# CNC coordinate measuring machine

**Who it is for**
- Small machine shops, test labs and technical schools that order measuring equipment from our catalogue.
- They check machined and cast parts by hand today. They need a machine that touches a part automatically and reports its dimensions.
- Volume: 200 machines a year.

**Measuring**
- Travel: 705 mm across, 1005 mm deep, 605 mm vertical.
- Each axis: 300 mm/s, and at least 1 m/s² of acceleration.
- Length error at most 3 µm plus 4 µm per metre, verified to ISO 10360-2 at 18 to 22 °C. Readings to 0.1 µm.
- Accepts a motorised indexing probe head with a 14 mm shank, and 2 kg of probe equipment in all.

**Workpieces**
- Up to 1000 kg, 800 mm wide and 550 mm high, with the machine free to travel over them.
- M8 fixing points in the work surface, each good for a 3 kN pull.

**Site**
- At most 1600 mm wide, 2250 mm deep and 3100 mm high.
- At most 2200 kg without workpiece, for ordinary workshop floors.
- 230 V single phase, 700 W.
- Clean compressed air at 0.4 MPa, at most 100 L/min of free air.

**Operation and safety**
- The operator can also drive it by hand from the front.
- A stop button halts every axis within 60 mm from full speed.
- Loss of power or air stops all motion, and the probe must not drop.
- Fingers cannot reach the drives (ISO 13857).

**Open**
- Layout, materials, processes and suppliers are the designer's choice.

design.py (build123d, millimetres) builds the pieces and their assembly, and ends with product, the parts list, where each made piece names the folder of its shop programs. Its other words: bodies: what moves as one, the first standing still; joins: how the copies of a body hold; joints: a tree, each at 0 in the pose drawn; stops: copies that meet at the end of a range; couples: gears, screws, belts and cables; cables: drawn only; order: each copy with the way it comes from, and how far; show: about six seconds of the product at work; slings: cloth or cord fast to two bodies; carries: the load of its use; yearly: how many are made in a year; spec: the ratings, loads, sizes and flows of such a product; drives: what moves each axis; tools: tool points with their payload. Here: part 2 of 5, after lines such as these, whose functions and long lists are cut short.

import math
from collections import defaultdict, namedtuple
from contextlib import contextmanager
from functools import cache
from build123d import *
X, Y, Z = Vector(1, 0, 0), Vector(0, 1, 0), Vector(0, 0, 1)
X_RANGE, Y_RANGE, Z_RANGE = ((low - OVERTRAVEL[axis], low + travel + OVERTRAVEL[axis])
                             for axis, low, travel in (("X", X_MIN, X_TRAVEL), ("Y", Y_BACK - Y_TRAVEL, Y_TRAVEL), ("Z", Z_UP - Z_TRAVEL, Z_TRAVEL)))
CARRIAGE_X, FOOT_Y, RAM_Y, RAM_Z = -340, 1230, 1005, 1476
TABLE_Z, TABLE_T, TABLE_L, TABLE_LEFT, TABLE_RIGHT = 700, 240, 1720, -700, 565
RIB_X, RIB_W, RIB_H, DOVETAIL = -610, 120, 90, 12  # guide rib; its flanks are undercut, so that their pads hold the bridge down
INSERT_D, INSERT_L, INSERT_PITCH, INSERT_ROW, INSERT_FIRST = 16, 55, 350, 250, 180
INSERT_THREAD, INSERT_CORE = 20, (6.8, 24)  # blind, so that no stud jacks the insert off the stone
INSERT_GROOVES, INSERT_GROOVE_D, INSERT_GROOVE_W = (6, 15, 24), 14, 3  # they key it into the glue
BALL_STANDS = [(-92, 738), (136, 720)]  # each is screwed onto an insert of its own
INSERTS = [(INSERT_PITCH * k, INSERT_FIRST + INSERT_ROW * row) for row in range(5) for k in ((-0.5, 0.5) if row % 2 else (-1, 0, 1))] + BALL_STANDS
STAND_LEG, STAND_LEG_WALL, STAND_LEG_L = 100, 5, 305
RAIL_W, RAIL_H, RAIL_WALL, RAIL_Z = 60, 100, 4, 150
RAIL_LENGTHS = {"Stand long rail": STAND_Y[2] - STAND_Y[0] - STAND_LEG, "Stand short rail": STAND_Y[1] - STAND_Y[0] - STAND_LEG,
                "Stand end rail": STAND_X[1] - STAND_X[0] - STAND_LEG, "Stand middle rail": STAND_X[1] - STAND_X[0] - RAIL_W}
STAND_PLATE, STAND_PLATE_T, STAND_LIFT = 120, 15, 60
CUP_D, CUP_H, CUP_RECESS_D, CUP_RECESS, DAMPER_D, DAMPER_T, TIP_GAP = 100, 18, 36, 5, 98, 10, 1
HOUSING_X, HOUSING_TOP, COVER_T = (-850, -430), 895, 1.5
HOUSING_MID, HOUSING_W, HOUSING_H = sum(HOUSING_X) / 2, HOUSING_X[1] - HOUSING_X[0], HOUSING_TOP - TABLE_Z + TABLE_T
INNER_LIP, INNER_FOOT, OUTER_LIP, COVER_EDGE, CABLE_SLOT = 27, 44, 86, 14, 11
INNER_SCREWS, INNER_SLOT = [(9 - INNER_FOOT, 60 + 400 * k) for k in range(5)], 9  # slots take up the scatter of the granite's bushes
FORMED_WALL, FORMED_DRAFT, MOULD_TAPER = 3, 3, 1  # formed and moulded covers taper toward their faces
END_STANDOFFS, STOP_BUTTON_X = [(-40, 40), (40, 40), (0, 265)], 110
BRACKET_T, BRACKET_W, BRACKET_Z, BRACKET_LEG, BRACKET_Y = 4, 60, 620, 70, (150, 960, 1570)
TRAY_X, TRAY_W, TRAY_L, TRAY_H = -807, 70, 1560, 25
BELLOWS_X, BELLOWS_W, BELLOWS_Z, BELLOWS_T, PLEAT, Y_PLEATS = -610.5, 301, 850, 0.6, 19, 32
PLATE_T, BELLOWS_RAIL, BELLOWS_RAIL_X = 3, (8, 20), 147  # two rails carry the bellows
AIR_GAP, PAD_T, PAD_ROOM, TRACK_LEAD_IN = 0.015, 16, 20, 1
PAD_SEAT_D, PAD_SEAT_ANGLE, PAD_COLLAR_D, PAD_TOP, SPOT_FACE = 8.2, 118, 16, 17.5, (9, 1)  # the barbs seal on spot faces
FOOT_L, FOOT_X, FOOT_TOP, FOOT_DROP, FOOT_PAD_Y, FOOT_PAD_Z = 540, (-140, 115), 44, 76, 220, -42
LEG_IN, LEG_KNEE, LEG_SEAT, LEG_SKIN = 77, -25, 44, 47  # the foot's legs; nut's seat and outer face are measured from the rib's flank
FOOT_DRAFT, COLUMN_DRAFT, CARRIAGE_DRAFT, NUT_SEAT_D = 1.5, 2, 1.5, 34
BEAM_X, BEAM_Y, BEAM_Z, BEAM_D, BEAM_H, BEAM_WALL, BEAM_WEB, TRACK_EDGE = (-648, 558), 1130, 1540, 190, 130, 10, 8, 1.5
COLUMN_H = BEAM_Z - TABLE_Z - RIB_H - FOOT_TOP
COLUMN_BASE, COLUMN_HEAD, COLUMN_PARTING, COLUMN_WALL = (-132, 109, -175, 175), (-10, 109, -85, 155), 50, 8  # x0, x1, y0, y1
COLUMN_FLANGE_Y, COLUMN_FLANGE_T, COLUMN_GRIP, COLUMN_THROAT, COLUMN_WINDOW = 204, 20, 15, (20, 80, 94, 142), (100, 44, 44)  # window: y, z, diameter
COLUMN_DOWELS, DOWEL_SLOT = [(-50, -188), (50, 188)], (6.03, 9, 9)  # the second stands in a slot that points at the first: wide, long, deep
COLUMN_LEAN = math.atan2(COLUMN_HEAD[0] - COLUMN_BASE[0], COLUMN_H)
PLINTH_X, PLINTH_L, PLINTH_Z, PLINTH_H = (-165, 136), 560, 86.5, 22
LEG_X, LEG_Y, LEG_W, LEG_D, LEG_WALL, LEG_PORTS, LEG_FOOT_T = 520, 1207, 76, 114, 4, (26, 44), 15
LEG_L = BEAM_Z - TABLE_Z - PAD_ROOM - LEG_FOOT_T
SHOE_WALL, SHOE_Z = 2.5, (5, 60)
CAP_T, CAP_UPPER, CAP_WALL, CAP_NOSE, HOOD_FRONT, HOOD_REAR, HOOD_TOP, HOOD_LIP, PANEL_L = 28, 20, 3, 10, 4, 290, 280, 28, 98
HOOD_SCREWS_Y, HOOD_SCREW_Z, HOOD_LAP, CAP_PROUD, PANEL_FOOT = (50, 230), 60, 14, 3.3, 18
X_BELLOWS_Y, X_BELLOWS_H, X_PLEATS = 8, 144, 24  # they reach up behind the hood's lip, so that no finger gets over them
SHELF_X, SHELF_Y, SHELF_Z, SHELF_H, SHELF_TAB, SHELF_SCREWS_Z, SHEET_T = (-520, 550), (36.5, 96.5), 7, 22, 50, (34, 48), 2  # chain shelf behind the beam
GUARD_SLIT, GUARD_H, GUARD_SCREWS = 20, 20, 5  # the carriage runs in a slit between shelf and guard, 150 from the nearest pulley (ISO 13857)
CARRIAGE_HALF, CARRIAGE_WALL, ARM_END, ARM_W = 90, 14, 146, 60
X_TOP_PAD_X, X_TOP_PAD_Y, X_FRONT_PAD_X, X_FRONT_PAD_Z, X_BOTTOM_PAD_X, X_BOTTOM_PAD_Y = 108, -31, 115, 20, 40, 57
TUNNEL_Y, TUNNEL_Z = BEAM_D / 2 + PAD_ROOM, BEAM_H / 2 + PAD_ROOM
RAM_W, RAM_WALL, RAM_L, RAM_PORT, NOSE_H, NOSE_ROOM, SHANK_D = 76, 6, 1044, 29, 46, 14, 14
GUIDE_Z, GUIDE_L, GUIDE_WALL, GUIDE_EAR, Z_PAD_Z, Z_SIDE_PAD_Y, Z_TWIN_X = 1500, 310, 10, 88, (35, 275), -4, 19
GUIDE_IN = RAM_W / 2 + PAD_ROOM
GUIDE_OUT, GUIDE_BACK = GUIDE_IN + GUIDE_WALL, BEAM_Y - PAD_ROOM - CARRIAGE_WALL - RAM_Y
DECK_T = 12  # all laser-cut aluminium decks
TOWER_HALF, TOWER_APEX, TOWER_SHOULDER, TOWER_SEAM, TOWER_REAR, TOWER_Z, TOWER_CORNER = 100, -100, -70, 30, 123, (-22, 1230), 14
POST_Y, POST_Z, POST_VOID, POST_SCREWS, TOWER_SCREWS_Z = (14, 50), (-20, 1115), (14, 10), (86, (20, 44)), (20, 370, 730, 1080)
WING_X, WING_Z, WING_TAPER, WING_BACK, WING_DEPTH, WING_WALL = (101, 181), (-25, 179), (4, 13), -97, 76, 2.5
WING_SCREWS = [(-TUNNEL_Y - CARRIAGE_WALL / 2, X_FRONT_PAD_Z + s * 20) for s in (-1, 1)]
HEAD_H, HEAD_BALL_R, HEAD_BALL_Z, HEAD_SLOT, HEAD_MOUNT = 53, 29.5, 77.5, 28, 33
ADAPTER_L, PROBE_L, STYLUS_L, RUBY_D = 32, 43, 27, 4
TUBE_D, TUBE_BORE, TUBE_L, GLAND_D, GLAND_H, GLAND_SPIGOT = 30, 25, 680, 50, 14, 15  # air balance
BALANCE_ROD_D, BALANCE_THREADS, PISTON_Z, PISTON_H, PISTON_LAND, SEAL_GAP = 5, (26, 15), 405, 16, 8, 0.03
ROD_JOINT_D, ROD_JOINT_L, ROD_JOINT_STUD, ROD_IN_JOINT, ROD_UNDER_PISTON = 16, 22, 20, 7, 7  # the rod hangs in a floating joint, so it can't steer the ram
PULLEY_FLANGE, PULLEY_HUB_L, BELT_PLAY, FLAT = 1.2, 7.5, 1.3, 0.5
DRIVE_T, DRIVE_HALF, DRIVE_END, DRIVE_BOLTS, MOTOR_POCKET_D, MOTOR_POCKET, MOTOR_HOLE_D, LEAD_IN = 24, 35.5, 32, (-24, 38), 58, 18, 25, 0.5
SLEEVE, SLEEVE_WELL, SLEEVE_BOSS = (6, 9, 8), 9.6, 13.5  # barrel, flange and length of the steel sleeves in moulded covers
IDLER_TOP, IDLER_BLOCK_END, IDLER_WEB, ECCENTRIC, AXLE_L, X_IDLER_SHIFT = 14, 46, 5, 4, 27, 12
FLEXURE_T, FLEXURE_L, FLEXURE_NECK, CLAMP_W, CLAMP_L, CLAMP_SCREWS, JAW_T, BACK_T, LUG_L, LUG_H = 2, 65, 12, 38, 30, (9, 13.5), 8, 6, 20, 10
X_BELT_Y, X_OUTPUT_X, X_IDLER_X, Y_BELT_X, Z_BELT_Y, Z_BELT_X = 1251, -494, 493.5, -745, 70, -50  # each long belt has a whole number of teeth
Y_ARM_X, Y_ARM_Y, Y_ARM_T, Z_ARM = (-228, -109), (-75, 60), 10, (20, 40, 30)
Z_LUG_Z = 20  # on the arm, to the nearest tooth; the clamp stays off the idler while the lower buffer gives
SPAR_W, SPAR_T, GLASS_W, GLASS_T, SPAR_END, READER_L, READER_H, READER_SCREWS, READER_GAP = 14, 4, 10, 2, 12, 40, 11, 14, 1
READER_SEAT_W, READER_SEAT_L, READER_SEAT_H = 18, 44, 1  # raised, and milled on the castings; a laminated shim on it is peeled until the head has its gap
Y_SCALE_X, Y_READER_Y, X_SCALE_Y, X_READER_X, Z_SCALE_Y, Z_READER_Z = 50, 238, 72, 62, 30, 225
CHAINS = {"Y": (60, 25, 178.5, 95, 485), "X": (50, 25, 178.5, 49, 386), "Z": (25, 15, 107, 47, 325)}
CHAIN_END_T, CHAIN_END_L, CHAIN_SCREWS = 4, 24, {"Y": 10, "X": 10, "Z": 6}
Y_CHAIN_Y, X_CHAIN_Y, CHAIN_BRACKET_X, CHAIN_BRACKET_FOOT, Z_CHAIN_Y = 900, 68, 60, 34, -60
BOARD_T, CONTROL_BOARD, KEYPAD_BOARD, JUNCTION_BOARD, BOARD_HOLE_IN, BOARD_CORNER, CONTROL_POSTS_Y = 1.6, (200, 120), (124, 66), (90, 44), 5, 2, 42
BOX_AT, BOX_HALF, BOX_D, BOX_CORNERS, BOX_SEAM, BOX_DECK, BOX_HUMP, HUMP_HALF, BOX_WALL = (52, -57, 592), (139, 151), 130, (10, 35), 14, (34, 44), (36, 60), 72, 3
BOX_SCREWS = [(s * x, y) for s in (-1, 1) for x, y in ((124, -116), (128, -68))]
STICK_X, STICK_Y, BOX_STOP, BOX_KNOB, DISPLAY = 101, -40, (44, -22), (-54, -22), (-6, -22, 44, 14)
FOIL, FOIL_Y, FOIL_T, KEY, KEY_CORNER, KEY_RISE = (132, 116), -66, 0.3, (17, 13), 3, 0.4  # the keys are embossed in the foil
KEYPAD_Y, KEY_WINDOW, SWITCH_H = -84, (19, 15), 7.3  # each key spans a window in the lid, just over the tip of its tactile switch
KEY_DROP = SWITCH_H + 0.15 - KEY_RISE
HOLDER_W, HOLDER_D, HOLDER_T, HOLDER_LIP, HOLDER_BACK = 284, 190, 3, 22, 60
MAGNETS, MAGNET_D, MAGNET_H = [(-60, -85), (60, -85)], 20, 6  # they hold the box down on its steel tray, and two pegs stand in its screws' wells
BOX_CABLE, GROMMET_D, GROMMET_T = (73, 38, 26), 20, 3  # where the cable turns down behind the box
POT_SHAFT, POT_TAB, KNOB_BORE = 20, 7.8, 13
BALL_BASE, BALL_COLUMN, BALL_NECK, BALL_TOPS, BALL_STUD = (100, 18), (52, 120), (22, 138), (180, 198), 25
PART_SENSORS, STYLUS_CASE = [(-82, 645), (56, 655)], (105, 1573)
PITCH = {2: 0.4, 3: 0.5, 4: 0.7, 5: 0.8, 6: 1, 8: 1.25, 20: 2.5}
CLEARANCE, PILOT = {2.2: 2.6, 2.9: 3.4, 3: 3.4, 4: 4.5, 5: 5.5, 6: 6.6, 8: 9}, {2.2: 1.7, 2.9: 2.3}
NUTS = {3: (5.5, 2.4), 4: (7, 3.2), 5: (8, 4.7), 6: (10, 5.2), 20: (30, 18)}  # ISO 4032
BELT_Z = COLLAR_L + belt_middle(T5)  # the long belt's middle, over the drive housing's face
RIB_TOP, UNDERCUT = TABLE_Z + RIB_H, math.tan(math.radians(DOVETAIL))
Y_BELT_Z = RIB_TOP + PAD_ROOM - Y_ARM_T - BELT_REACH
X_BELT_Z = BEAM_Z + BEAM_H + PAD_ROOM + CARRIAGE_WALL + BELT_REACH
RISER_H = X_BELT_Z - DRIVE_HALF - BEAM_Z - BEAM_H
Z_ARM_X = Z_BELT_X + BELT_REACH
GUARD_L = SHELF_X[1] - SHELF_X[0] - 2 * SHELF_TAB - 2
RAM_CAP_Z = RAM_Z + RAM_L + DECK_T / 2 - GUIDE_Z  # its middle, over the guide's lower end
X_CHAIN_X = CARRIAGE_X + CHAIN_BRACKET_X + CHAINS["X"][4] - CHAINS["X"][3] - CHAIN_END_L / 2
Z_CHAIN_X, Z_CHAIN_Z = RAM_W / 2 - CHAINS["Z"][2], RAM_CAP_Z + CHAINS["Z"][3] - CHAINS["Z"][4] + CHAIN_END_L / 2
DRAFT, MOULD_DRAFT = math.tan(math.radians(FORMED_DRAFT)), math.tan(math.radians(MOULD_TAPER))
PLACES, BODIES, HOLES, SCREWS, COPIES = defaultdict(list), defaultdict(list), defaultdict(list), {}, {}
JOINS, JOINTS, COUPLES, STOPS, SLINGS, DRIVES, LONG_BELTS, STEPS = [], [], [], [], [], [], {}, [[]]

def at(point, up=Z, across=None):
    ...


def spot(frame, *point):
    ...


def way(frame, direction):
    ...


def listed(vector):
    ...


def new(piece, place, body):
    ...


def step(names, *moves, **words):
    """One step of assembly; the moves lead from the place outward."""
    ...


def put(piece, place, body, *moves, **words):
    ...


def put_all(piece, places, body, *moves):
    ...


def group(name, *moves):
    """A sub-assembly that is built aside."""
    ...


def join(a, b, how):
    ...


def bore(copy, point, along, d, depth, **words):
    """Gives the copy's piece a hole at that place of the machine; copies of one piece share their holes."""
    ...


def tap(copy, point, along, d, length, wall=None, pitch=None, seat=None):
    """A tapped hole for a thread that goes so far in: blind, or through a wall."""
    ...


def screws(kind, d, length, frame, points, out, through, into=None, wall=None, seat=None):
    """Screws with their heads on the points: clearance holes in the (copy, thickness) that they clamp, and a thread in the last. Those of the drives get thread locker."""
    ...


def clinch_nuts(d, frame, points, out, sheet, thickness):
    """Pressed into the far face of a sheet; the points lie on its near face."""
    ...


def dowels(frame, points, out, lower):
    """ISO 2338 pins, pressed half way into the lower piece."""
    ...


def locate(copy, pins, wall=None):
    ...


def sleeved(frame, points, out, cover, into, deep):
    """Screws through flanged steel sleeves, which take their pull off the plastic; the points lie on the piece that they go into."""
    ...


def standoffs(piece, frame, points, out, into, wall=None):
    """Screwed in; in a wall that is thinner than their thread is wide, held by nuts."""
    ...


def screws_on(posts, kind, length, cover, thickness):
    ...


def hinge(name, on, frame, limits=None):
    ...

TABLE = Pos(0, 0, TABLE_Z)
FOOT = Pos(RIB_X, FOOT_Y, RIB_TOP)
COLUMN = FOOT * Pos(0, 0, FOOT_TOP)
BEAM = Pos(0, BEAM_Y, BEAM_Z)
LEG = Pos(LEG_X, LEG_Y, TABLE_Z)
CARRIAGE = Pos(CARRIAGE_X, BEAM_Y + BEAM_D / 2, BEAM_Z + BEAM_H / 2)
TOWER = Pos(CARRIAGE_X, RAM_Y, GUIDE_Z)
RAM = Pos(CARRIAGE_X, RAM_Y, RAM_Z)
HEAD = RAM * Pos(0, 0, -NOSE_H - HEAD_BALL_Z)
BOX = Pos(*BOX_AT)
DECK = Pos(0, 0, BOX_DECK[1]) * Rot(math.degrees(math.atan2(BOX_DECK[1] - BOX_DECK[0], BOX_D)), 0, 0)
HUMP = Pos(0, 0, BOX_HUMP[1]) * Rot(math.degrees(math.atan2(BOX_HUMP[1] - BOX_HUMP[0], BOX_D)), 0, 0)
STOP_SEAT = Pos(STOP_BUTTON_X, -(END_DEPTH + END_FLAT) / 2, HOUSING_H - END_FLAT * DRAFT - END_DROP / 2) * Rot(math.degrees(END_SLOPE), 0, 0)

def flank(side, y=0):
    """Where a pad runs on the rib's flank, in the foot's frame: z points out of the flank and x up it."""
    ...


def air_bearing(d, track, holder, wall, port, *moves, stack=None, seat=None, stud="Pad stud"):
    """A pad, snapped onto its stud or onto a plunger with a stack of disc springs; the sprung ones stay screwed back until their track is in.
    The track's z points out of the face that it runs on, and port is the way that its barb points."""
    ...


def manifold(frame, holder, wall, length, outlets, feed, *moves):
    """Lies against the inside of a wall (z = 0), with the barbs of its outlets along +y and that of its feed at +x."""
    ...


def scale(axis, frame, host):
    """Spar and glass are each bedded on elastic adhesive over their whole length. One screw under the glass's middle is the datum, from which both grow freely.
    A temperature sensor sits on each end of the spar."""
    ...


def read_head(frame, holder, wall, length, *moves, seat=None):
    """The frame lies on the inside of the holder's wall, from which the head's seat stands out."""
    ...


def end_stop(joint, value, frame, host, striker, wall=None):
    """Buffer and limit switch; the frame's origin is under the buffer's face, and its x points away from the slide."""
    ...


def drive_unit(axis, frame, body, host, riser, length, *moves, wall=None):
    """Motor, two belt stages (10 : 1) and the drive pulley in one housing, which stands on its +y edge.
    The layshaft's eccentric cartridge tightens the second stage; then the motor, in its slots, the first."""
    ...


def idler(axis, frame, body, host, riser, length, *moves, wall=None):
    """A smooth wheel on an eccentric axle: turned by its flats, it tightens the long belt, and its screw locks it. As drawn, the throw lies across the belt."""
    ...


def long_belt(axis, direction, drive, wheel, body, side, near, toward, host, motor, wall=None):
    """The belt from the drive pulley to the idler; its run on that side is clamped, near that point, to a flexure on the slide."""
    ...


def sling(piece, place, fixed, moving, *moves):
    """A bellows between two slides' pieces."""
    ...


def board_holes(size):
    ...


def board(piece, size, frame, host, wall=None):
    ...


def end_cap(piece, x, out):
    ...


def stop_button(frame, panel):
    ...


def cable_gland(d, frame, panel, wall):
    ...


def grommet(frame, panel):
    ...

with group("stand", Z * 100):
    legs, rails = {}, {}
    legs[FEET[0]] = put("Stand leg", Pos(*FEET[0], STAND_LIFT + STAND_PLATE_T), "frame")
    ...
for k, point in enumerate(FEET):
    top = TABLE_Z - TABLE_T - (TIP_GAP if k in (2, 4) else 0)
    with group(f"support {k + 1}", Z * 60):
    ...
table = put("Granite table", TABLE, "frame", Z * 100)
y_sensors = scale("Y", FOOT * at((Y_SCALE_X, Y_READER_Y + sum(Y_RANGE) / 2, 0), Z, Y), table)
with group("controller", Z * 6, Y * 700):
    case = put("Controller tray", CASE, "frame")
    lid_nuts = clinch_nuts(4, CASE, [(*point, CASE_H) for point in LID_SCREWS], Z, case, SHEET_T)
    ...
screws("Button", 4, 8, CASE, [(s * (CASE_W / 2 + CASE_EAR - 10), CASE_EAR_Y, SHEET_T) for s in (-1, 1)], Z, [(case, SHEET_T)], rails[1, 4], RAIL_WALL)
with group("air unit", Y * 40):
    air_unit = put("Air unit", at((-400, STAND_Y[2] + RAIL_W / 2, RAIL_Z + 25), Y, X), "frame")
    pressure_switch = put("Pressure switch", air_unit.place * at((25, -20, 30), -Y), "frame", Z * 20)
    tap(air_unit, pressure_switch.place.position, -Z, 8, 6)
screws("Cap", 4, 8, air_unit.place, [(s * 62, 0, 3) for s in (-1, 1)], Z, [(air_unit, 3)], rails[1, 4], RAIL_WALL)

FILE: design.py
# ---- bridge: foot, column, leg
with group("foot", Y * 800):  # slid on from the rear end of the dovetail
    foot = put("Foot", FOOT, "bridge")
    y_inlet, y_outlets = manifold(FOOT * at((-40, 0, PAD_ROOM), Z, -Y), foot, FOOT_TOP - PAD_ROOM, 30, ["Main barb" if k == 2 else "Barb" for k in range(8)], "Main barb", -Z * 130)
    y_reader = read_head(FOOT * at((Y_SCALE_X, Y_READER_Y, PAD_ROOM), Z, Y), foot, FOOT_TOP - PAD_ROOM, 30, -Z * 130)
    pins = dowels(COLUMN, [(*point, 0) for point in COLUMN_DOWELS], Z, foot)
    column = put("Column", COLUMN, "bridge", Z * 30)
    locate(column, pins[:1])
    screws("Cap", 8, 30, COLUMN, [(x, s * 188, -COLUMN_GRIP) for s in (-1, 1) for x in (-118, -25, 30)], -Z, [(foot, COLUMN_GRIP)], column, COLUMN_FLANGE_T, seat=(15, FOOT_TOP - PAD_ROOM - COLUMN_GRIP))
    y_barbs = []
    for s in (-1, 1):
        y_barbs.append(air_bearing(80, FOOT * Pos(0, s * FOOT_PAD_Y, 0), foot, 16, -Y * s, Y * 110 * s, seat=(NUT_SEAT_D, FOOT_TOP - PAD_ROOM - 16)))
        for side in (-1, 1):
            track = FOOT * flank(side, s * FOOT_PAD_Y)
            y_barbs.append(air_bearing(80, track, foot, LEG_SEAT - PAD_ROOM, -Y * s, -way(track, X) * 100, stack="Double" if side > 0 else None, seat=(NUT_SEAT_D, LEG_SKIN - LEG_SEAT)))
    y_arm = put("Y drive arm", FOOT * Pos(0, 0, PAD_ROOM - Y_ARM_T), "bridge", -X * 60)
    screws("Cap", 6, 20, y_arm.place, [(-122, y, 0) for y in (-25, 48)], -Z, [(y_arm, Y_ARM_T)], foot, FOOT_TOP - PAD_ROOM)
    FOOT_WAYS = [(-40, -100), (20, -100), (20, 80), (Y_SCALE_X, 118)]
    for point in FOOT_WAYS:
        bore(foot, spot(COLUMN, *point, 0), -Z, 16, FOOT_TOP - PAD_ROOM, through=True)
foot_plates = []
for s in (-1, 1):
    foot_plates.append(put("Foot bellows plate", FOOT * at((0, s * FOOT_L / 2 + (PLATE_T if s > 0 else 0), 0), -Y, X), "bridge", Y * 10 * s))
    screws("Button", 4, 12, FOOT, [(x, s * (FOOT_L / 2 + PLATE_T), 32) for x in (-60, 60)], Y * s, [(foot_plates[-1], PLATE_T)], foot)
posts = standoffs("Plinth standoff", COLUMN, [(x, s * 235, 0) for s in (-1, 1) for x in (-90, 90)], Z, foot)
plinth = put("Plinth", COLUMN * Pos(0, 0, PLINTH_Z), "bridge", Z * 700)
screws_on(posts, "Button", 8, plinth, COVER_T)
LEG_WAY_Y, BEAM_WAY = 49, (40, -30)
with group("leg", Z * 50):
    leg_foot = put("Leg foot", LEG * Pos(0, 0, PAD_ROOM), "bridge")
    leg_barb = air_bearing(72, LEG * Pos(0, -6, 0), leg_foot, LEG_FOOT_T, Y)
    bore(leg_foot, spot(leg_foot.place, 0, LEG_WAY_Y, LEG_FOOT_T), -Z, 10, LEG_FOOT_T, through=True)
    leg = put("Leg", LEG * Pos(0, 0, PAD_ROOM + LEG_FOOT_T), "bridge", Z * 40)
    LEG_SCREWS = [(i * LEG_PORTS[0], j * LEG_PORTS[1]) for i in (-1, 1) for j in (-1, 1)]
    screws("Cap", 8, 30, leg_foot.place, [(*point, 0) for point in LEG_SCREWS], -Z, [(leg_foot, LEG_FOOT_T)], leg)
    shoe = put("Leg shoe", LEG, "bridge", -Z * 70)
    screws("Button", 3, 6, LEG, [(s * 12, LEG_D / 2 + 0.3 + SHOE_WALL, 48) for s in (-1, 1)], Y, [(shoe, SHOE_WALL + 0.3)], leg, LEG_WALL)

# ---- beam with the carriage on it
pins = dowels(COLUMN, [(50, -60, COLUMN_H), (50, 55, COLUMN_H)], Z, column)
CARRIAGE_TOP, CARRIAGE_FRONT = TUNNEL_Z + CARRIAGE_WALL, -TUNNEL_Y - CARRIAGE_WALL
with group("beam", Z * 60):
    beam = put("Beam", BEAM, "bridge")
    guard = put("X drive guard", BEAM * Pos(sum(SHELF_X) / 2, BEAM_D, SHELF_Z), "bridge", Y * 30)
    screws("Button", 4, 8, guard.place, [((GUARD_L - 40) * (k / (GUARD_SCREWS - 1) - 0.5), SHEET_T, GUARD_H - 7) for k in range(GUARD_SCREWS)], Y, [(guard, SHEET_T)], beam)
    x_sensors = scale("X", CARRIAGE * Pos(X_READER_X + sum(X_RANGE) / 2, X_SCALE_Y, BEAM_H / 2), beam)
    with group("carriage", -X * 500):
        carriage = put("Carriage", CARRIAGE, "carriage")
        x_barbs = []
        for s in (-1, 1):
            x_barbs.append(air_bearing(72, CARRIAGE * Pos(s * X_TOP_PAD_X, X_TOP_PAD_Y, BEAM_H / 2), carriage, CARRIAGE_WALL, -X * s, X * 90 * s))
            x_barbs.append(air_bearing(60, CARRIAGE * at((s * X_FRONT_PAD_X, -BEAM_D / 2, X_FRONT_PAD_Z), -Y), carriage, CARRIAGE_WALL, -X * s, X * 90 * s))
        for s in (-1, 1):  # these two share the ram's overhang
            x_barbs.append(air_bearing(72, CARRIAGE * at((s * X_BOTTOM_PAD_X, X_BOTTOM_PAD_Y, -BEAM_H / 2), -Z), carriage, CARRIAGE_WALL, -Y, X * 180 * s))
        x_barbs.append(air_bearing(72, CARRIAGE * at((0, BEAM_D / 2, X_FRONT_PAD_Z), Y), carriage, CARRIAGE_WALL, Z, X * 220, stack="Double"))
        x_inlet, x_outlets = manifold(CARRIAGE * at((20, 50, TUNNEL_Z), Z, -X), carriage, CARRIAGE_WALL, 20, ["Barb"] * 9, "Main barb", -Z * 25, X * 250)
        x_reader = read_head(CARRIAGE * Pos(X_READER_X, X_SCALE_Y, TUNNEL_Z), carriage, CARRIAGE_WALL, 20, -Z * 2, X * 160)
        CARRIAGE_WAYS = [(0, -58), (30, -58), (-74, 50), (2, X_SCALE_Y)]
        for point in CARRIAGE_WAYS:
            bore(carriage, spot(CARRIAGE, *point, CARRIAGE_TOP), -Z, 14, CARRIAGE_WALL, through=True)
locate(beam, pins, BEAM_WALL)
for host, frame, points in ((column, COLUMN * Pos(0, 0, COLUMN_H), [(x, y) for x in (10, 90) for y in (-66, 58)]), (leg, leg.place * Pos(0, 0, LEG_L), LEG_SCREWS)):
    screws("Cap", 8, 25, frame, [(*point, BEAM_WALL) for point in points], Z, [(beam, BEAM_WALL)], host, COLUMN_FLANGE_T if host is column else None)
    for point in points:
        bore(beam, spot(frame, *point, BEAM_H), -Z, 15, BEAM_WALL, through=True)
bore(beam, spot(BEAM, LEG_X, LEG_Y - BEAM_Y - 8, 0), Z, 12, BEAM_WALL, through=True)  # air to the leg's pad
bore(beam, spot(COLUMN, *BEAM_WAY, COLUMN_H), Z, 12, BEAM_WALL, through=True)
bore(column, spot(COLUMN, *BEAM_WAY, COLUMN_H), -Z, 12, COLUMN_FLANGE_T, through=True)

# ---- ram guide, ram, tower frame and air balance
pins = dowels(TOWER, [(s * 78, GUIDE_BACK, 130) for s in (-1, 1)], -Y, carriage)
with group("ram guide", -Y * 30):
    guide = put("Ram guide", TOWER, "carriage")
    z_reader = read_head(TOWER * at((-GUIDE_IN, Z_SCALE_Y, Z_READER_Z), -X, Z), guide, 5.5, 12, Z * 130, seat=(6.5, 4.5))
    z_inlet, z_outlets = manifold(TOWER * at((40, -GUIDE_IN, GUIDE_L / 2), -Y, Z), guide, GUIDE_WALL, 16, ["Barb"] * 9, "Barb", Y * 25, Z * 250)
    z_barbs = []
    for z, end in zip(Z_PAD_Z, (-Z, Z)):
        rear = [(36, (s * Z_TWIN_X, RAM_W / 2, z), Y, False) for s in (-1, 1)] if end.Z < 0 else [(50, (0, RAM_W / 2, z), Y, False)]
        for d, point, out, sprung in (*rear, (50, (0, -RAM_W / 2, z), -Y, True), (50, (-RAM_W / 2, Z_SIDE_PAD_Y, z), -X, False), (50, (RAM_W / 2, Z_SIDE_PAD_Y, z), X, True)):
            z_barbs.append(air_bearing(d, TOWER * at(point, out), guide, GUIDE_WALL, -end, end * 90, stack="Single" if sprung else None,
                                       stud="Flatted pad stud" if d == 36 else "Pad stud"))  # the carriage faces the twins' ends: a spanner turns them from below
locate(guide, pins, GUIDE_WALL)
screws("Cap", 6, 20, TOWER, [(s * 78, GUIDE_BACK - GUIDE_WALL, z) for s in (-1, 1) for z in (75, 180)], -Y, [(guide, GUIDE_WALL)], carriage, CARRIAGE_WALL + 1.5)
guide_cap = put("Guide cap", TOWER * Pos(0, 0, GUIDE_L), "carriage", Z * 20)
screws("Cap", 4, 20, guide_cap.place, [(i * 61, j * 61, DECK_T) for i in (-1, 1) for j in (-1, 1)], Z, [(guide_cap, DECK_T)], guide)
tower_posts = []
for s, piece in ((-1, "Left tower post"), (1, "Right tower post")):
    tower_posts.append(put(piece, TOWER, "carriage", X * 20 * s))
    screws("Cap", 6, 16, TOWER, [(s * (GUIDE_OUT + 8), sum(POST_Y) / 2, z) for z in (70, 170, 290)], X * s, [(tower_posts[-1], 8)], guide, GUIDE_WALL + READER_SEAT_H * (s < 0), seat=(11, TOWER_HALF - GUIDE_OUT - 8 - COVER_T))
for s in (-1, 1):  # for a key to the read head's screws
    bore(tower_posts[0], spot(TOWER, COVER_T - TOWER_HALF, Z_SCALE_Y, Z_READER_Z + s * READER_SCREWS), X, 6, TOWER_HALF - COVER_T - GUIDE_OUT, through=True)
RAM_SCREWS = [(i * RAM_PORT, j * RAM_PORT) for i in (-1, 1) for j in (-1, 1)]
with group("ram", Z * 450):
    ram = put("Ram", RAM, "ram")
    z_sensors = scale("Z", TOWER * at((-RAM_W / 2, Z_SCALE_Y, Z_READER_Z - sum(Z_RANGE) / 2), -X, Z), ram)
    nose = put("Ram nose", RAM * Pos(0, 0, -NOSE_H), "ram", -Z * 20)
    screws("Cap", 4, 50, nose.place, [(*point, 6) for point in RAM_SCREWS], -Z, [(nose, NOSE_H - 6)], ram, seat=(8, 6))
    ram_cap = put("Ram cap", RAM * Pos(0, 0, RAM_L), "ram", Z * 20)
    screws("Cap", 4, 20, ram_cap.place, [(*point, DECK_T) for point in RAM_SCREWS], Z, [(ram_cap, DECK_T)], ram)
    bore(ram_cap, spot(ram_cap.place, 0, -RAM_PORT, DECK_T), -Z, 6, DECK_T, through=True)  # the probe head's lead
    z_arm = put("Z drive arm", ram_cap.place * Pos(Z_ARM_X, Z_BELT_Y, DECK_T), "ram", Z * 20)
    screws("Cap", 5, 20, z_arm.place, [(Z_ARM[0] / 2, s * 5, -DECK_T) for s in (-1, 1)], -Z, [(ram_cap, DECK_T)], z_arm)
with group("air balance", Z * (TUBE_L + 30)):
    gland = put("Balance gland", ram_cap.place * Pos(0, 0, DECK_T), "ram")
    with group("piston", -Z * 760):
        rod = put("Balance rod", TOWER * Pos(0, 0, PISTON_Z - ROD_UNDER_PISTON), "carriage")
        put("Balance piston", TOWER * Pos(0, 0, PISTON_Z), "carriage", -Z * 25)
        put("Nut M5", TOWER * at((0, 0, PISTON_Z), -Z), "carriage", -Z * 10)
    join(put("Balance tube", gland.place * Pos(0, 0, -TUBE_L), "ram", -Z * (TUBE_L + 10)), gland, "glue")
    balance_barb = put("Barb", gland.place * at((SPOT_FACE[1] - GLAND_D / 2, 0, GLAND_H / 2), -X, Z), "ram", -X * 10)
    bore(gland, balance_barb.place.position, X, 5, GLAND_D / 2 - 4, pitch=PITCH[5], thread=6, seat=SPOT_FACE)
screws("Cap", 4, 25, gland.place, [(0, s * 20, GLAND_H) for s in (-1, 1)], Z, [(gland, GLAND_H)], ram_cap, DECK_T)
put("Nut M5", TOWER * Pos(0, 0, POST_Z[1] - ROD_JOINT_L - NUTS[5][1]), "carriage", Z * 20)
rod_joint = put("Floating joint", TOWER * Pos(0, 0, POST_Z[1]), "carriage", Z * 15)
tap(rod_joint, spot(rod_joint.place, 0, 0, -ROD_JOINT_L), Z, BALANCE_ROD_D, ROD_IN_JOINT)
top_plate = put("Tower top plate", TOWER * Pos(0, 0, POST_Z[1]), "carriage", Z * 30)
bore(top_plate, spot(top_plate.place, 0, 0, DECK_T), -Z, CLEARANCE[5], DECK_T, through=True)
for s, post in zip((-1, 1), tower_posts):
    screws("Cap", 5, 16, top_plate.place, [(s * POST_SCREWS[0], y, 6) for y in POST_SCREWS[1]], Z, [(top_plate, 6)], post, seat=(10, DECK_T - 6))
put("Nut M5", top_plate.place * Pos(0, 0, DECK_T), "carriage", Z * 20)
regulator = put("Balance regulator", TOWER * at((-78, POST_Y[0], 560), -Y, Z), "carriage", -Y * 20)
screws("Cap", 4, 10, regulator.place, [(s * 24, 0, 3) for s in (-1, 1)], Z, [(regulator, 3)], tower_posts[0])

# ---- drives, belts and stops
brackets = []
for y, s in ((TABLE_L + DECK_T, 1), (0, -1)):
    brackets.append(put("Y drive bracket", at((Y_BELT_X + BELT_Z, y, Y_BELT_Z), -Y, X), "frame", Y * 20 * s))
    screws("Cap", 8, 25, Pos(0, y if s > 0 else -DECK_T, 0), [(-660, 0, z) for z in (605, 680)], Y * s, [(brackets[-1], DECK_T)], table)
Y_UNIT_X = Y_BELT_X + BELT_Z + DRIVE_T
y_pulley, y_motor = drive_unit("Y", at((Y_UNIT_X, TABLE_L + DECK_T + DRIVE_HALF, Y_BELT_Z), -X, -Z), "frame", brackets[0], [], 80, Y * 30, wall=DECK_T)
y_idler = idler("Y", at((Y_UNIT_X, -DECK_T - DRIVE_HALF, Y_BELT_Z), -X, -Z), "frame", brackets[1], [], 60, -Y * 30, wall=DECK_T)
long_belt("Y", Y, y_pulley, y_idler, "frame", Z, Vector(0, FOOT_Y + 20, 0), -Y, y_arm, y_motor, Y_ARM_T)
X_UNIT_Y = X_BELT_Y + BELT_Z + DRIVE_T
riser = put("X riser", at((X_OUTPUT_X, X_UNIT_Y - DRIVE_T / 2, BEAM_Z + BEAM_H), Z, -X), "bridge", Z * 20)
x_pulley, x_motor = drive_unit("X", at((X_OUTPUT_X, X_UNIT_Y, X_BELT_Z), -Y, -X), "bridge", beam, [(riser, RISER_H)], 110, Z * 80, wall=BEAM_WALL)
riser = put("X riser", Pos(X_IDLER_X + X_IDLER_SHIFT, X_UNIT_Y - DRIVE_T / 2, BEAM_Z + BEAM_H), "bridge", Z * 20)
x_idler = idler("X", at((X_IDLER_X + X_IDLER_SHIFT, X_UNIT_Y, X_BELT_Z), -Y, X), "bridge", beam, [(riser, RISER_H)], 90, Z * 80, wall=BEAM_WALL)
long_belt("X", X, x_pulley, x_idler, "bridge", -Z, Vector(CARRIAGE_X - 50, 0, 0), X, carriage, x_motor, CARRIAGE_WALL)
z_pulley, z_motor = drive_unit("Z", TOWER * at((Z_BELT_X, Z_BELT_Y - BELT_Z - DRIVE_T, POST_Z[1] + DECK_T + DRIVE_HALF), Y, X), "carriage", top_plate, [], 80, Z * 80, wall=DECK_T)
z_idler = idler("Z", TOWER * at((Z_BELT_X, Z_BELT_Y + BELT_Z + DRIVE_T, GUIDE_L + DECK_T + DRIVE_HALF), -Y, X), "carriage", guide_cap, [], 60, Z * 80, wall=DECK_T)
long_belt("Z", Z, z_pulley, z_idler, "carriage", X, spot(z_arm.place, 0, 0, Z_LUG_Z - FLEXURE_L), Z, z_arm, z_motor)
switches = defaultdict(list)
for k, s in enumerate((-1, 1)):
    switches["Y"].append(end_stop("Y", Y_RANGE[k], FOOT * at((0, Y_RANGE[k] + s * (FOOT_L / 2 + PLATE_T), 0), Z, Y * s), table, foot_plates[k]))
    switches["X"].append(end_stop("X", X_RANGE[k], CARRIAGE * at((X_RANGE[k] + s * CARRIAGE_HALF, BEAM_D / 2, X_FRONT_PAD_Z), Y, X * s), beam, carriage, BEAM_WALL))
    switches["Z"].append(end_stop("Z", Z_RANGE[k], ram_cap.place * at((78, POST_Y[1], Z_RANGE[k] + k * DECK_T), Y, Z * s), tower_posts[1], ram_cap))
for name, on, moves, frame, axis, limits in (("Y", "frame", "bridge", FOOT, Y, Y_RANGE), ("X", "bridge", "carriage", CARRIAGE, X, X_RANGE), ("Z", "carriage", "ram", RAM, Z, Z_RANGE)):
    JOINTS.insert("YXZ".index(name), {"name": name, "type": "slide", "on": on, "moves": moves, "at": listed(frame.position), "axis": listed(axis), "range": list(limits)})
JOINTS[2]["after"] = {"tilt": 90}  # pointing down, this stylus meets the table before the ram's end of travel

# ---- cable chains and junction boards
tray_brackets = put_all("Tray bracket", [Pos(TABLE_LEFT, y, BRACKET_Z) for y in BRACKET_Y], "frame", -X * 30)
for bracket in tray_brackets:
    screws("Cap", 6, 16, bracket.place, [(-BRACKET_T, 0, z) for z in (-30, -56)], -X, [(bracket, BRACKET_T)], table)
tray = put("Y chain tray", Pos(TRAY_X, TABLE_L / 2, BRACKET_Z), "frame", Z * 80, -X * 120)
for bracket in tray_brackets:
    screws("Button", 4, 6, bracket.place, [(TRAY_X - TABLE_LEFT, s * 15, COVER_T) for s in (-1, 1)], Z, [(tray, COVER_T)], bracket, BRACKET_T)
shelf = put("X chain shelf", BEAM * Pos(0, BEAM_D, SHELF_Z), "bridge", Y * 120)
screws("Button", 5, 10, shelf.place, [(x - s * SHELF_TAB / 2, SHEET_T, z) for s, x in zip((-1, 1), SHELF_X) for z in SHELF_SCREWS_Z], Y, [(shelf, SHEET_T)], beam, BEAM_WALL)
chain_bracket = put("X chain bracket", CARRIAGE * Pos(CHAIN_BRACKET_X, -CARRIAGE_FRONT, CARRIAGE_TOP), "carriage", Z * 30)
screws("Button", 4, 10, chain_bracket.place, [(0, y, SHEET_T) for y in (7 - CHAIN_BRACKET_FOOT, -13)], Z, [(chain_bracket, SHEET_T)], carriage)
post_bracket = put("Z chain bracket", TOWER * Pos(Z_CHAIN_X, POST_Y[0], Z_CHAIN_Z - CHAIN_END_L / 2), "carriage", -Y * 20)
screws("Button", 4, 8, post_bracket.place, [(-13, -SHEET_T, s * 10) for s in (-1, 1)], -Y, [(post_bracket, SHEET_T)], tower_posts[0])
cap_plate = put("Z chain plate", TOWER * at((RAM_W / 2, 0, RAM_CAP_Z), X, Y), "ram", X * 10)
screws("Button", 4, 10, cap_plate.place, [(y, 0, PLATE_T) for y in (-18, -2)], Z, [(cap_plate, PLATE_T)], ram_cap)
chains = {}
for axis, frame, fixed, moving, thickness in (("Y", at((TRAY_X, Y_CHAIN_Y, BRACKET_Z + COVER_T), Z, -Y), tray, y_arm, (COVER_T, Y_ARM_T)),
                                              ("X", shelf.place * Pos(X_CHAIN_X, X_CHAIN_Y, SHEET_T), shelf, chain_bracket, (SHEET_T, SHEET_T)),
                                              ("Z", TOWER * at((Z_CHAIN_X, Z_CHAIN_Y, Z_CHAIN_Z), X, -Z), post_bracket, cap_plate, (SHEET_T, PLATE_T))):
    wide, high, rise, lower, upper = CHAINS[axis]
    chain, end = new(f"{axis} cable chain", frame, fixed.body), new(f"{axis} chain end", frame * Pos(lower - upper, 0, rise), moving.body)
    step([chain.name, end.name], in_place="threaded")
    chains[axis], rows = chain, (-CHAIN_SCREWS[axis], CHAIN_SCREWS[axis])
    SLINGS.append([chain.name, fixed.body, moving.body])
    screws("Button", 4, 6, frame, [(CHAIN_END_L / 2, y, -thickness[0]) for y in rows], -Z, [(fixed, thickness[0])], chain, CHAIN_END_T)
    screws("Button", 4, 14 if axis == "Y" else 6, frame, [(lower - upper + CHAIN_END_L / 2, y, rise + thickness[1]) for y in rows], Z, [(moving, thickness[1])], end, CHAIN_END_T)
bridge_board = board("Junction board", JUNCTION_BOARD, BEAM * Pos(-601, 70, BEAM_H), beam, BEAM_WALL)
carriage_board = board("Junction board", JUNCTION_BOARD, CARRIAGE * Pos(0, -20, CARRIAGE_TOP), carriage, CARRIAGE_WALL)

# ---- guideway covers and bellows
inner_cover = put("Inner guideway cover", Pos(HOUSING_X[1], 0, TABLE_Z), "frame", X * 60)
screws("Button", 5, 12, inner_cover.place, [(*point, COVER_T) for point in INNER_SCREWS], Z, [(inner_cover, COVER_T)], table)
guide_plates, bellows_rails = [], []
for y, s, switch in ((TABLE_L, 1, switches["Y"][1]), (0, -1, switches["Y"][0])):
    plate, outside = put("Guide bellows plate", at((RIB_X, y, RIB_TOP), Y * s, -X * s), "frame", Y * 20 * s), y + s * PLATE_T
    guide_plates.insert(0, plate)
    grommet(at((switch.place.position.X, outside, switch.place.position.Z), Y * s), plate)  # for the limit switch's lead
    screws("Button", 5, 12, Pos(RIB_X, outside, RIB_TOP), [(x, 0, -20) for x in (-35, 35)], Y * s, [(plate, PLATE_T)], table)
    bellows_rails = bellows_rails or put_all("Bellows rail", [Pos(RIB_X + i * BELLOWS_RAIL_X, 0, BELLOWS_Z - BELLOWS_RAIL[1] / 2) for i in (-1, 1)], "frame", -Y * (TABLE_L + 50))
    for rail in bellows_rails:
        screws("Button", 4, 12, rail.place, [(0, outside, z) for z in (-5, 5)], Y * s, [(plate, PLATE_T)], rail)
FOOT_END = FOOT_L / 2 + PLATE_T
sling("Front bellows", at((BELLOWS_X, 0, BELLOWS_Z), Z, Y), guide_plates[0], foot_plates[0])
sling("Rear bellows", at((BELLOWS_X, FOOT_Y + FOOT_END, BELLOWS_Z), Z, Y), guide_plates[1], foot_plates[1])
outer_cover = put("Outer guideway cover", Pos(HOUSING_X[0], 0, TABLE_Z - TABLE_T), "frame", -X * 150)
for bracket in tray_brackets:
    screws("Button", 4, 6, bracket.place, [(HOUSING_X[0] - TABLE_LEFT, 0, z) for z in (28, 56)], -X, [(outer_cover, COVER_T)], bracket, BRACKET_T)
for frame, s in ((Pos(HOUSING_MID, 0, TABLE_Z - TABLE_T), -1), (Pos(HOUSING_MID, TABLE_L, TABLE_Z - TABLE_T) * Rot(0, 0, 180), 1)):
    posts = standoffs("End cover standoff", frame, [(x, 0, z) for x, z in END_STANDOFFS], -Y, table)
    with group(f"end cover {s + 2}", Y * 130 * s):
        end_cover = put("Guideway end cover", frame, "frame")
        if s < 0:
            guide_stop = stop_button(frame * STOP_SEAT, end_cover)
        else:
            join(put("Hole plug", frame * STOP_SEAT, "frame", way(frame * STOP_SEAT, Z) * 12), end_cover, "snap")
    screws_on(posts, "Button", 12, end_cover, FORMED_WALL)

# ---- bridge covers
LEAN_OUT = Vector(-math.cos(COLUMN_LEAN), 0, math.sin(COLUMN_LEAN))
SHELL_SCREWS = [(-110, 150), (110, 150), (-40, 640), (110, 640)]  # y, z
for piece, out, points in (("Inner column shell", X, [(COLUMN_BASE[1], y, z) for y, z in SHELL_SCREWS]),
                           ("Outer column shell", LEAN_OUT, [(COLUMN_BASE[0] + z * math.tan(COLUMN_LEAN), y, z) for y, z in SHELL_SCREWS])):
    posts = standoffs("Shell standoff", COLUMN, points, out, column, COLUMN_WALL)
    shell = put(piece, COLUMN, "bridge", *((-X * 290,) if out.X < 0 else (X * 25, Y * 600)))
    screws_on(posts, "Button", 8, shell, FORMED_WALL)
right_cap = end_cap("Right end cap", BEAM_X[1], X)
panel = put("Drive panel", BEAM * Pos(BEAM_X[0], HOOD_FRONT + COVER_T + 0.3, BEAM_H), "bridge", -Y * 50)
screws("Button", 4, 8, panel.place, [(x, PANEL_FOOT - 7, COVER_T) for x in (28, PANEL_L - 15)], Z, [(panel, COVER_T)], beam)
bellows_frame = put("Bellows frame", CARRIAGE * Pos(0, X_BELLOWS_Y + PLEAT / 2 - BEAM_D / 2, CARRIAGE_TOP), "carriage", Z * 100)
screws("Button", 4, 10, bellows_frame.place, [(s * 70, 0, SHEET_T) for s in (-1, 1)], Z, [(bellows_frame, SHEET_T)], carriage, CARRIAGE_WALL)
X_BELLOWS = {"Left X bellows": (BEAM_X[0] + PANEL_L, CARRIAGE_X - CARRIAGE_HALF), "Right X bellows": (CARRIAGE_X + CARRIAGE_HALF, BEAM_X[1])}
for (piece, (x, _)), end in zip(X_BELLOWS.items(), (panel, right_cap)):
    sling(piece, BEAM * at((x, X_BELLOWS_Y + PLEAT, BEAM_H + 2 + X_BELLOWS_H / 2), -Y, X), end, bellows_frame)
HOOD_SCREWS_X = BEAM_X[0] - HOOD_LAP / 2, BEAM_X[1] + HOOD_LAP / 2

with group("hood", -X * (HOOD_LAP + 2), Z * 300):
    hood = put("Beam hood", BEAM, "bridge")
    hood_nuts = clinch_nuts(3, BEAM, [(x, y, HOOD_TOP) for x in HOOD_SCREWS_X for y in HOOD_SCREWS_Y], Z, hood, COVER_T)
    clinch_nuts(3, BEAM, [(x, HOOD_REAR, HOOD_SCREW_Z) for x in HOOD_SCREWS_X], Y, hood, COVER_T)
left_cap = end_cap("Left end cap", BEAM_X[0], -X)
for cap, x in zip((left_cap, right_cap), HOOD_SCREWS_X):
    grip = CAP_PROUD - (HOOD_LAP / 2 - 2) * MOULD_DRAFT
    screws("Button", 3, 8, BEAM, [(x, y, HOOD_TOP + grip) for y in HOOD_SCREWS_Y], Z, [(cap, grip)], hood_nuts[0])
    screws("Button", 3, 8, BEAM, [(x, HOOD_REAR + grip, HOOD_SCREW_Z)], Y, [(cap, grip)], hood_nuts[0])

# ---- tower covers
floor = put("Tower floor", TOWER * Pos(0, 0, TOWER_Z[0]), "carriage", -Z * 100)
for s, post in zip((-1, 1), tower_posts):
    screws("Button", 5, 10, floor.place, [(s * POST_SCREWS[0], y, 0) for y in POST_SCREWS[1]], -Z, [(floor, SHEET_T)], post)
tower_back = put("Tower back", TOWER, "carriage", Z * 350, Y * 200)
tower_front = put("Tower front", TOWER, "carriage", -Y * 150)
for s, post in zip((-1, 1), tower_posts):
    screws("Button", 4, 8, TOWER, [(s * TOWER_HALF, TOWER_SEAM + 10, z) for z in TOWER_SCREWS_Z], X * s, [(tower_back, COVER_T)], post)
    screws("Button", 4, 8, TOWER, [(s * (TOWER_HALF - 10 * DRAFT), TOWER_SEAM - 10, z) for z in TOWER_SCREWS_Z], Vector(s, -DRAFT, 0).normalized(), [(tower_front, FORMED_WALL)], post)
for piece, s in (("Left wing", -1), ("Right wing", 1)):
    wing = put(piece, CARRIAGE, "carriage", X * 90 * s)
    sleeved(CARRIAGE, [(s * ARM_END, *point) for point in WING_SCREWS], X * s, wing, carriage, WING_X[1] - ARM_END - SLEEVE[2])

# ---- probe head
head_parts = [new(piece, HEAD, body) for piece, body in (("Head body", "ram"), ("Head swivel", "swivel"), ("Head tilt", "tilt"))]
step([part.name for part in head_parts], -Z * 50)
bore(nose, nose.place.position, Z, SHANK_D + 0.02, NOSE_H - NOSE_ROOM, reamed=True, through=True)
bore(nose, spot(nose.place, 0, -20, 0), Z, 8, NOSE_H - NOSE_ROOM, through=True)
put("Set screw M6x20", nose.place * at((0, SHANK_D / 2 - FLAT + 20, 16), Y), "ram", Y * 40)
tap(nose, spot(nose.place, 0, RAM_W / 2, 16), -Y, 6, 20, RAM_W / 2 - SHANK_D / 2 + 1)
last, z = head_parts[2], -HEAD_MOUNT
for piece, length, d in (("Probe adapter", ADAPTER_L, 8), ("Touch probe", PROBE_L, 8), ("Stylus", STYLUS_L, 2)):
    tap(last, spot(HEAD, 0, 0, z), Z, d, 5 if d > 2 else 3)
    last, z = put(piece, HEAD * Pos(0, 0, z), "tilt", -Z * 12), z - length
TIP = spot(HEAD, 0, 0, z)
join(put("Ruby ball", Pos(TIP), "tilt", -Z * 8), last, "glue")
hinge("swivel", "ram", HEAD, [-180, 180])
hinge("tilt", "swivel", HEAD * at((0, 0, 0), -X), [0, 105])
for joint, (fixed, moving) in (("swivel", head_parts[:2]), ("tilt", head_parts[1:])):
    DRIVES.append({"joint": joint, "by": [fixed.name, moving.name], "rated": 0.45, "peak": 0.6, "speed": 45, "brake": True})

# ---- joystick box on its holder
holder = put("Box holder", BOX, "frame", -Y * 20)
grommet(BOX * Pos(*BOX_CABLE[:2], 0), holder)
screws("Cap", 3, 6, BOX, [(*point, 0) for point in BOX_SCREWS[1::2]], Z, [], holder, HOLDER_T)  # their heads are the pegs
screws("Cap", 6, 16, BOX, [(s * 100, -BOX_AT[1] - HOLDER_T, -42) for s in (-1, 1)], -Y, [(holder, HOLDER_T)], table)
with group("joystick box", Z * 40):
    box_lid = put("Box lid", BOX, "frame")
    deck, hump, sticks = BOX * DECK, BOX * HUMP, []
    foil = put("Keypad foil", hump, "frame", way(hump, Z) * 10)
    join(foil, box_lid, "glue")
    for point, d in ((BOX_STOP, 21), (BOX_KNOB, 13)):
        bore(foil, spot(hump, *point, FOIL_T), -way(hump, Z), d, FOIL_T, through=True)
    for s in (-1, 1):
        frame = deck * Pos(s * STICK_X, STICK_Y, 0)
        sticks.append([new(f"Joystick {part}", frame, "frame") for part in ("body", "lever", "cap")])
        step([part.name for part in sticks[-1]], way(frame, Z) * 35)
        put("Joystick nut", frame * Pos(0, 0, -BOX_WALL - 4), "frame", -way(frame, Z) * 40)
        bore(box_lid, frame.position, -way(frame, Z), 30.3, BOX_WALL, through=True)
    cable_gland(12, BOX * at((BOX_CABLE[0], (BOX_SEAM - BOX_CABLE[2]) * MOULD_DRAFT, BOX_CABLE[2]), (0, 1, MOULD_DRAFT)), box_lid, BOX_WALL)
    up = way(hump, Z)
    box_stop = stop_button(hump * Pos(*BOX_STOP, 0), box_lid)
    potentiometer = put("Speed potentiometer", hump * Pos(*BOX_KNOB, -BOX_WALL), "frame", -up * 50)
    bore(box_lid, spot(hump, *BOX_KNOB, 0), -up, 7.3, BOX_WALL, through=True)
    bore(box_lid, spot(potentiometer.place, POT_TAB, 0, 0), up, 3, 1.6)
    put("Potentiometer nut", hump * Pos(*BOX_KNOB, 0), "frame", up * 25)
    join(put("Speed knob", potentiometer.place * Pos(0, 0, POT_SHAFT - KNOB_BORE), "frame", up * 20), potentiometer, "press")
    display = put("Display", hump * Pos(*DISPLAY[:2], -BOX_WALL), "frame", -up * 6, -Z * 50)
    join(display, box_lid, "glue")
    keypad = put("Keypad board", hump * Pos(0, KEYPAD_Y, -KEY_DROP - BOARD_T), "frame", -up * 40)
    screws("Tapping", 2.2, 6.5, keypad.place, [(*point, 0) for point in board_holes(KEYPAD_BOARD)], -Z, [(keypad, BOARD_T)], box_lid, KEY_DROP)
    box_base = put("Box base", BOX, "frame", -Z * 25)
    screws("Tapping", 2.9, 13, BOX, [(*point, BOX_SEAM - 4) for point in BOX_SCREWS], -Z, [(box_base, 4)], box_lid)
    magnets = put_all("Pot magnet", [BOX * Pos(*point, 0) for point in MAGNETS], "frame", -Z * 10)
join(box_base, holder, "rests")
for magnet in magnets:
    join(magnet, box_base, "glue")
    join(magnet, holder, "magnet")

# ---- reference balls, part temperature sensors and stylus case
for point, piece in zip(BALL_STANDS, ("Short reference ball", "Long reference ball")):
    with group(f"stand of the {piece.lower()}", Z * 30):
        stand = put("Ball stand", TABLE * Pos(*point, 0), "frame")
        stud = put(f"Set screw M8x{BALL_STUD}", stand.place * at((0, 0, -BALL_STUD / 2), -Z), "frame", -Z * 20)
    join(stud, stand, "glue")
    tap(stand, stand.place.position, Z, 8, BALL_STUD / 2)
    tap(stand, spot(stand.place, 0, 0, BALL_NECK[1]), -Z, 8, 10)
    put(piece, stand.place * Pos(0, 0, BALL_NECK[1]), "frame", Z * 20)
part_sensors = []
for point in PART_SENSORS:
    parts = [new(f"Part sensor {part}", TABLE * Pos(*point, 0), "frame") for part in ("block", "cap")]
    step([part.name for part in parts], Z * 30)
    join(parts[0], table, "rests")
    part_sensors.append(parts[0])
join(put("Stylus case", TABLE * Pos(*STYLUS_CASE, 0), "frame", Z * 30), table, "rests")


# ================================================================ modelling helpers
def edges_through(points):
    """Lines and arcs in the XY plane, round (x, y) or (x, y, corner radius)."""
    corners, edges = [], []
    for k, (x, y, *radius) in enumerate(points):
        p = Vector(x, y)
        if not radius or not radius[0]:
            corners.append((p, None, p))
            continue
        a, b = ((Vector(*points[i % len(points)][:2]) - p).normalized() for i in (k - 1, k + 1))
        half, middle = math.acos(a.dot(b)) / 2, (a + b).normalized()
        corners.append((p + a * radius[0] / math.tan(half), p + middle * radius[0] * (1 / math.sin(half) - 1), p + b * radius[0] / math.tan(half)))
    for (start, middle, end), (following, _, _) in zip(corners, corners[1:] + corners[:1]):
        if middle is not None:
            edges.append(Edge.make_three_point_arc(start, middle, end))
        if (following - end).length > 1e-5:
            edges.append(Edge.make_line(end, following))
    return edges


def outline(points):
    return Wire(edges_through(points))


def face(points, *voids):
    return Face(outline(points), [outline(void) for void in voids])


def rectangle(x0, x1, y0, y1, radius=0):
    return [(x0, y0, radius), (x1, y0, radius), (x1, y1, radius), (x0, y1, radius)]


def centred(w, h, radius=0):
    return rectangle(-w / 2, w / 2, -h / 2, h / 2, radius)


def bevelled(x0, x1, y0, y1, edge):
    return [(x0 + edge, y0), (x1 - edge, y0), (x1, y0 + edge), (x1, y1 - edge), (x1 - edge, y1), (x0 + edge, y1), (x0, y1 - edge), (x0, y0 + edge)]


def mirrored(half):
    """An outline that is symmetric about x = 0, from its right half."""
    return [*half, *((-x, *rest) for x, *rest in reversed(half) if x)]


def bent(line, t, radius=None):
    """The section of a bent sheet, from one of its faces; the metal lies to the left of the line."""
    radius, points, near, far = radius or t, [Vector(*p) for p in line], [], []
    lefts = [Z.cross((b - a).normalized()) for a, b in zip(points, points[1:])]
    for k, p in enumerate(points):
        a, b = lefts[max(k - 1, 0)], lefts[min(k, len(lefts) - 1)]
        q, turn = p + (a + b) * t / (1 + a.dot(b)), a.cross(b).Z
        near.append((p.X, p.Y, 0 if abs(turn) < 1e-6 else radius + t * (turn > 0)))
        far.append((q.X, q.Y, 0 if abs(turn) < 1e-6 else radius + t * (turn < 0)))
    return near + far[::-1]


def along(axis, points, start, end, *voids, mode=Mode.ADD):
    """Extrudes an outline along "x" (points are y, z), "y" (x, z) or "z" (x, y)."""
    plane = {"x": Plane.YZ.offset(start), "y": Plane.XZ.offset(-start), "z": Plane.XY.offset(start)}[axis]
    return extrude(plane * face(points, *voids), amount=end - start, dir={"x": X, "y": Y, "z": Z}[axis], mode=mode)


def block(x0, x1, y0, y1, z0, z1, mode=Mode.ADD):
    return along("z", rectangle(x0, x1, y0, y1), z0, z1, mode=mode)


def turned(profile, mode=Mode.ADD):
    """Revolves (radius, z) about z."""
    return revolve(Plane.XZ * face(profile), Axis.Z, mode=mode)


def rod_of(d, start, direction, length):
    return Solid.make_cylinder(d / 2, length, Plane(Vector(start), z_dir=direction))


def pin(d, start, direction, length, mode=Mode.ADD):
    add(rod_of(d, start, direction, length), mode=mode)


def cone(d, start, direction, length):
    """A boss or a well that widens by the mould's draft."""
    return Solid.make_cone(d / 2, d / 2 + length * MOULD_DRAFT, length, Plane(Vector(start), z_dir=direction))


def hexagon(across_flats):
    return [(across_flats / math.sqrt(3) * math.cos(k * math.pi / 3), across_flats / math.sqrt(3) * math.sin(k * math.pi / 3)) for k in range(6)]


def lofted(sections, mode=Mode.ADD):
    """A ruled solid between two (z, outline) whose sides are parallel: flat walls and conical corners."""
    low, high = ([Pos(0, 0, z) * edge for edge in edges_through(points)] for z, points in sections)
    walls = [Face(Wire.make_polygon([a @ 0, a @ 1, b @ 1, b @ 0])) if a.geom_type == GeomType.LINE else Face.make_surface_from_curves(a, b) for a, b in zip(low, high)]
    add(Solid(Shell([Face(Wire(low)), Face(Wire(high)), *walls])), mode=mode)


def drill(piece):
    """Cuts the holes that the layout asks of this piece."""
    cutters = defaultdict(list)
    for hole in HOLES[piece]:
        start, direction, side = Vector(hole.at), Vector(hole.along), hole.along > (0, 0, 0)
        cutters["hole", side].append(rod_of(hole.d, start - direction * 0.6, direction, (hole.thread or hole.depth) + 0.6 + 0.6 * hole.through))
        if 0 < hole.thread < hole.depth:
            cutters["core", side].append(rod_of(round(hole.d - hole.pitch, 1), start, direction, hole.depth))
        if hole.seat:
            cutters["seat", side].append(rod_of(hole.seat[0], start, -direction, hole.seat[1] + 0.6))
        if hole.sink:
            cutters["sink", side].append(Solid.make_cone(hole.sink / 2, 0, hole.sink / 2, Plane(start, z_dir=direction)))
    for batch in cutters.values():
        add(batch, mode=Mode.SUBTRACT)


# ================================================================ granite and stand
RIB_EDGE = [(RIB_W / 2 - 1.5 * UNDERCUT, RIB_H - 1.5), (RIB_W / 2 - 1.5, RIB_H)]


def make_granite_table():
    with BuildPart() as granite:
        rib = [(RIB_X + x, z) for x, z in mirrored([(RIB_W / 2 - RIB_H * UNDERCUT, 0), *RIB_EDGE])]
        along("y", [(TABLE_LEFT, -TABLE_T), (TABLE_RIGHT, -TABLE_T), (TABLE_RIGHT, 0), *rib, (TABLE_LEFT, 0)], 0, TABLE_L)
        chamfer([e for e in granite.edges() if e.center().X > RIB_X + RIB_W and e.center().Z > 1 - TABLE_T], 2)
        chamfer([e for e in granite.edges() if e.center().Y > TABLE_L - 1 and e.center().Z > 1], TRACK_LEAD_IN)
        add([rod_of(INSERT_D + 0.2, (x, y, 0), -Z, INSERT_L + 0.3) for x, y in INSERTS], mode=Mode.SUBTRACT)
        drill("Granite table")
    return granite.part


INSERT_PROFILE = [(0, 0), (INSERT_D / 2 - 1, 0), (INSERT_D / 2, 1), (INSERT_D / 2, INSERT_L - 0.5), (INSERT_D / 2 - 0.5, INSERT_L), (0, INSERT_L)]


def make_table_insert():
    with BuildPart() as insert:
        turned(INSERT_PROFILE)
        for z in INSERT_GROOVES:
            turned(rectangle(INSERT_GROOVE_D / 2, INSERT_D, z, z + INSERT_GROOVE_W), Mode.SUBTRACT)
        pin(INSERT_CORE[0], (0, 0, INSERT_L), -Z, INSERT_CORE[1], Mode.SUBTRACT)
        pin(8, (0, 0, INSERT_L), -Z, INSERT_THREAD, Mode.SUBTRACT)  # M8 x 1.25
    return insert.part


def make_stand_leg():
    with BuildPart() as leg:
        along("z", centred(STAND_LEG, STAND_LEG, 2 * STAND_LEG_WALL), 0, STAND_LEG_L, centred(*[STAND_LEG - 2 * STAND_LEG_WALL] * 2, STAND_LEG_WALL))
    return leg.part


def make_stand_rail(piece):
    with BuildPart() as rail:
        along("x", centred(RAIL_W, RAIL_H, 2 * RAIL_WALL), -RAIL_LENGTHS[piece] / 2, RAIL_LENGTHS[piece] / 2, centred(RAIL_W - 2 * RAIL_WALL, RAIL_H - 2 * RAIL_WALL, RAIL_WALL))
        drill(piece)
    return rail.part


def make_stand_plate():
    with BuildPart() as plate:
        along("z", centred(STAND_PLATE, STAND_PLATE, 10), 0, STAND_PLATE_T)
        drill("Stand plate")
    return plate.part


def make_levelling_foot():
    with BuildPart() as foot:
        turned([(0, 0), (60, 0), (60, 12, 4), (20, 30), (10, 30), (10, 115), (0, 115)])
    return foot.part


def make_jack_bolt():
    with BuildPart() as bolt:
        along("z", hexagon(30), 0, 12.5)
        turned([(0, -50), (9.4, -50), (10, -49.4), (10, 0), (0, 0)])
    return bolt.part


CUP_PROFILE = [(0, CUP_RECESS), (CUP_RECESS_D / 2, CUP_RECESS), (CUP_RECESS_D / 2, 0), (CUP_D / 2 - 6, 0), (CUP_D / 2, 6), (CUP_D / 2, CUP_H - 0.5), (CUP_D / 2 - 0.5, CUP_H), (0, CUP_H)]


def make_support_cup():
    with BuildPart() as cup:
        turned(CUP_PROFILE)
    return cup.part


def make_damping_pad():
    with BuildPart() as pad:
        pin(DAMPER_D, (0, 0, 0), Z, DAMPER_T)
    return pad.part


# ================================================================ guideway covers
def make_inner_guideway_cover():
    with BuildPart() as cover:
        along("y", bent([(-INNER_FOOT, 0), (0, 0), (0, HOUSING_TOP - TABLE_Z), (-INNER_LIP, HOUSING_TOP - TABLE_Z)], COVER_T, 2), 0, TABLE_L)
        with BuildSketch():
            with Locations(*INNER_SCREWS):
                SlotOverall(INNER_SLOT, CLEARANCE[5], rotation=90)
        extrude(amount=COVER_T, mode=Mode.SUBTRACT)
        drill("Inner guideway cover")
    return cover.part


def make_outer_guideway_cover():
    with BuildPart() as cover:  # its floor guards the Y belt from below, and leaves a slot for the cables
        floor = TABLE_LEFT - CABLE_SLOT - HOUSING_X[0]
        along("y", bent([(OUTER_LIP, HOUSING_H - COVER_EDGE), (OUTER_LIP, HOUSING_H), (0, HOUSING_H), (0, 0), (floor, 0), (floor, COVER_EDGE)], COVER_T, 2), 0, TABLE_L)
        drill("Outer guideway cover")
    return cover.part
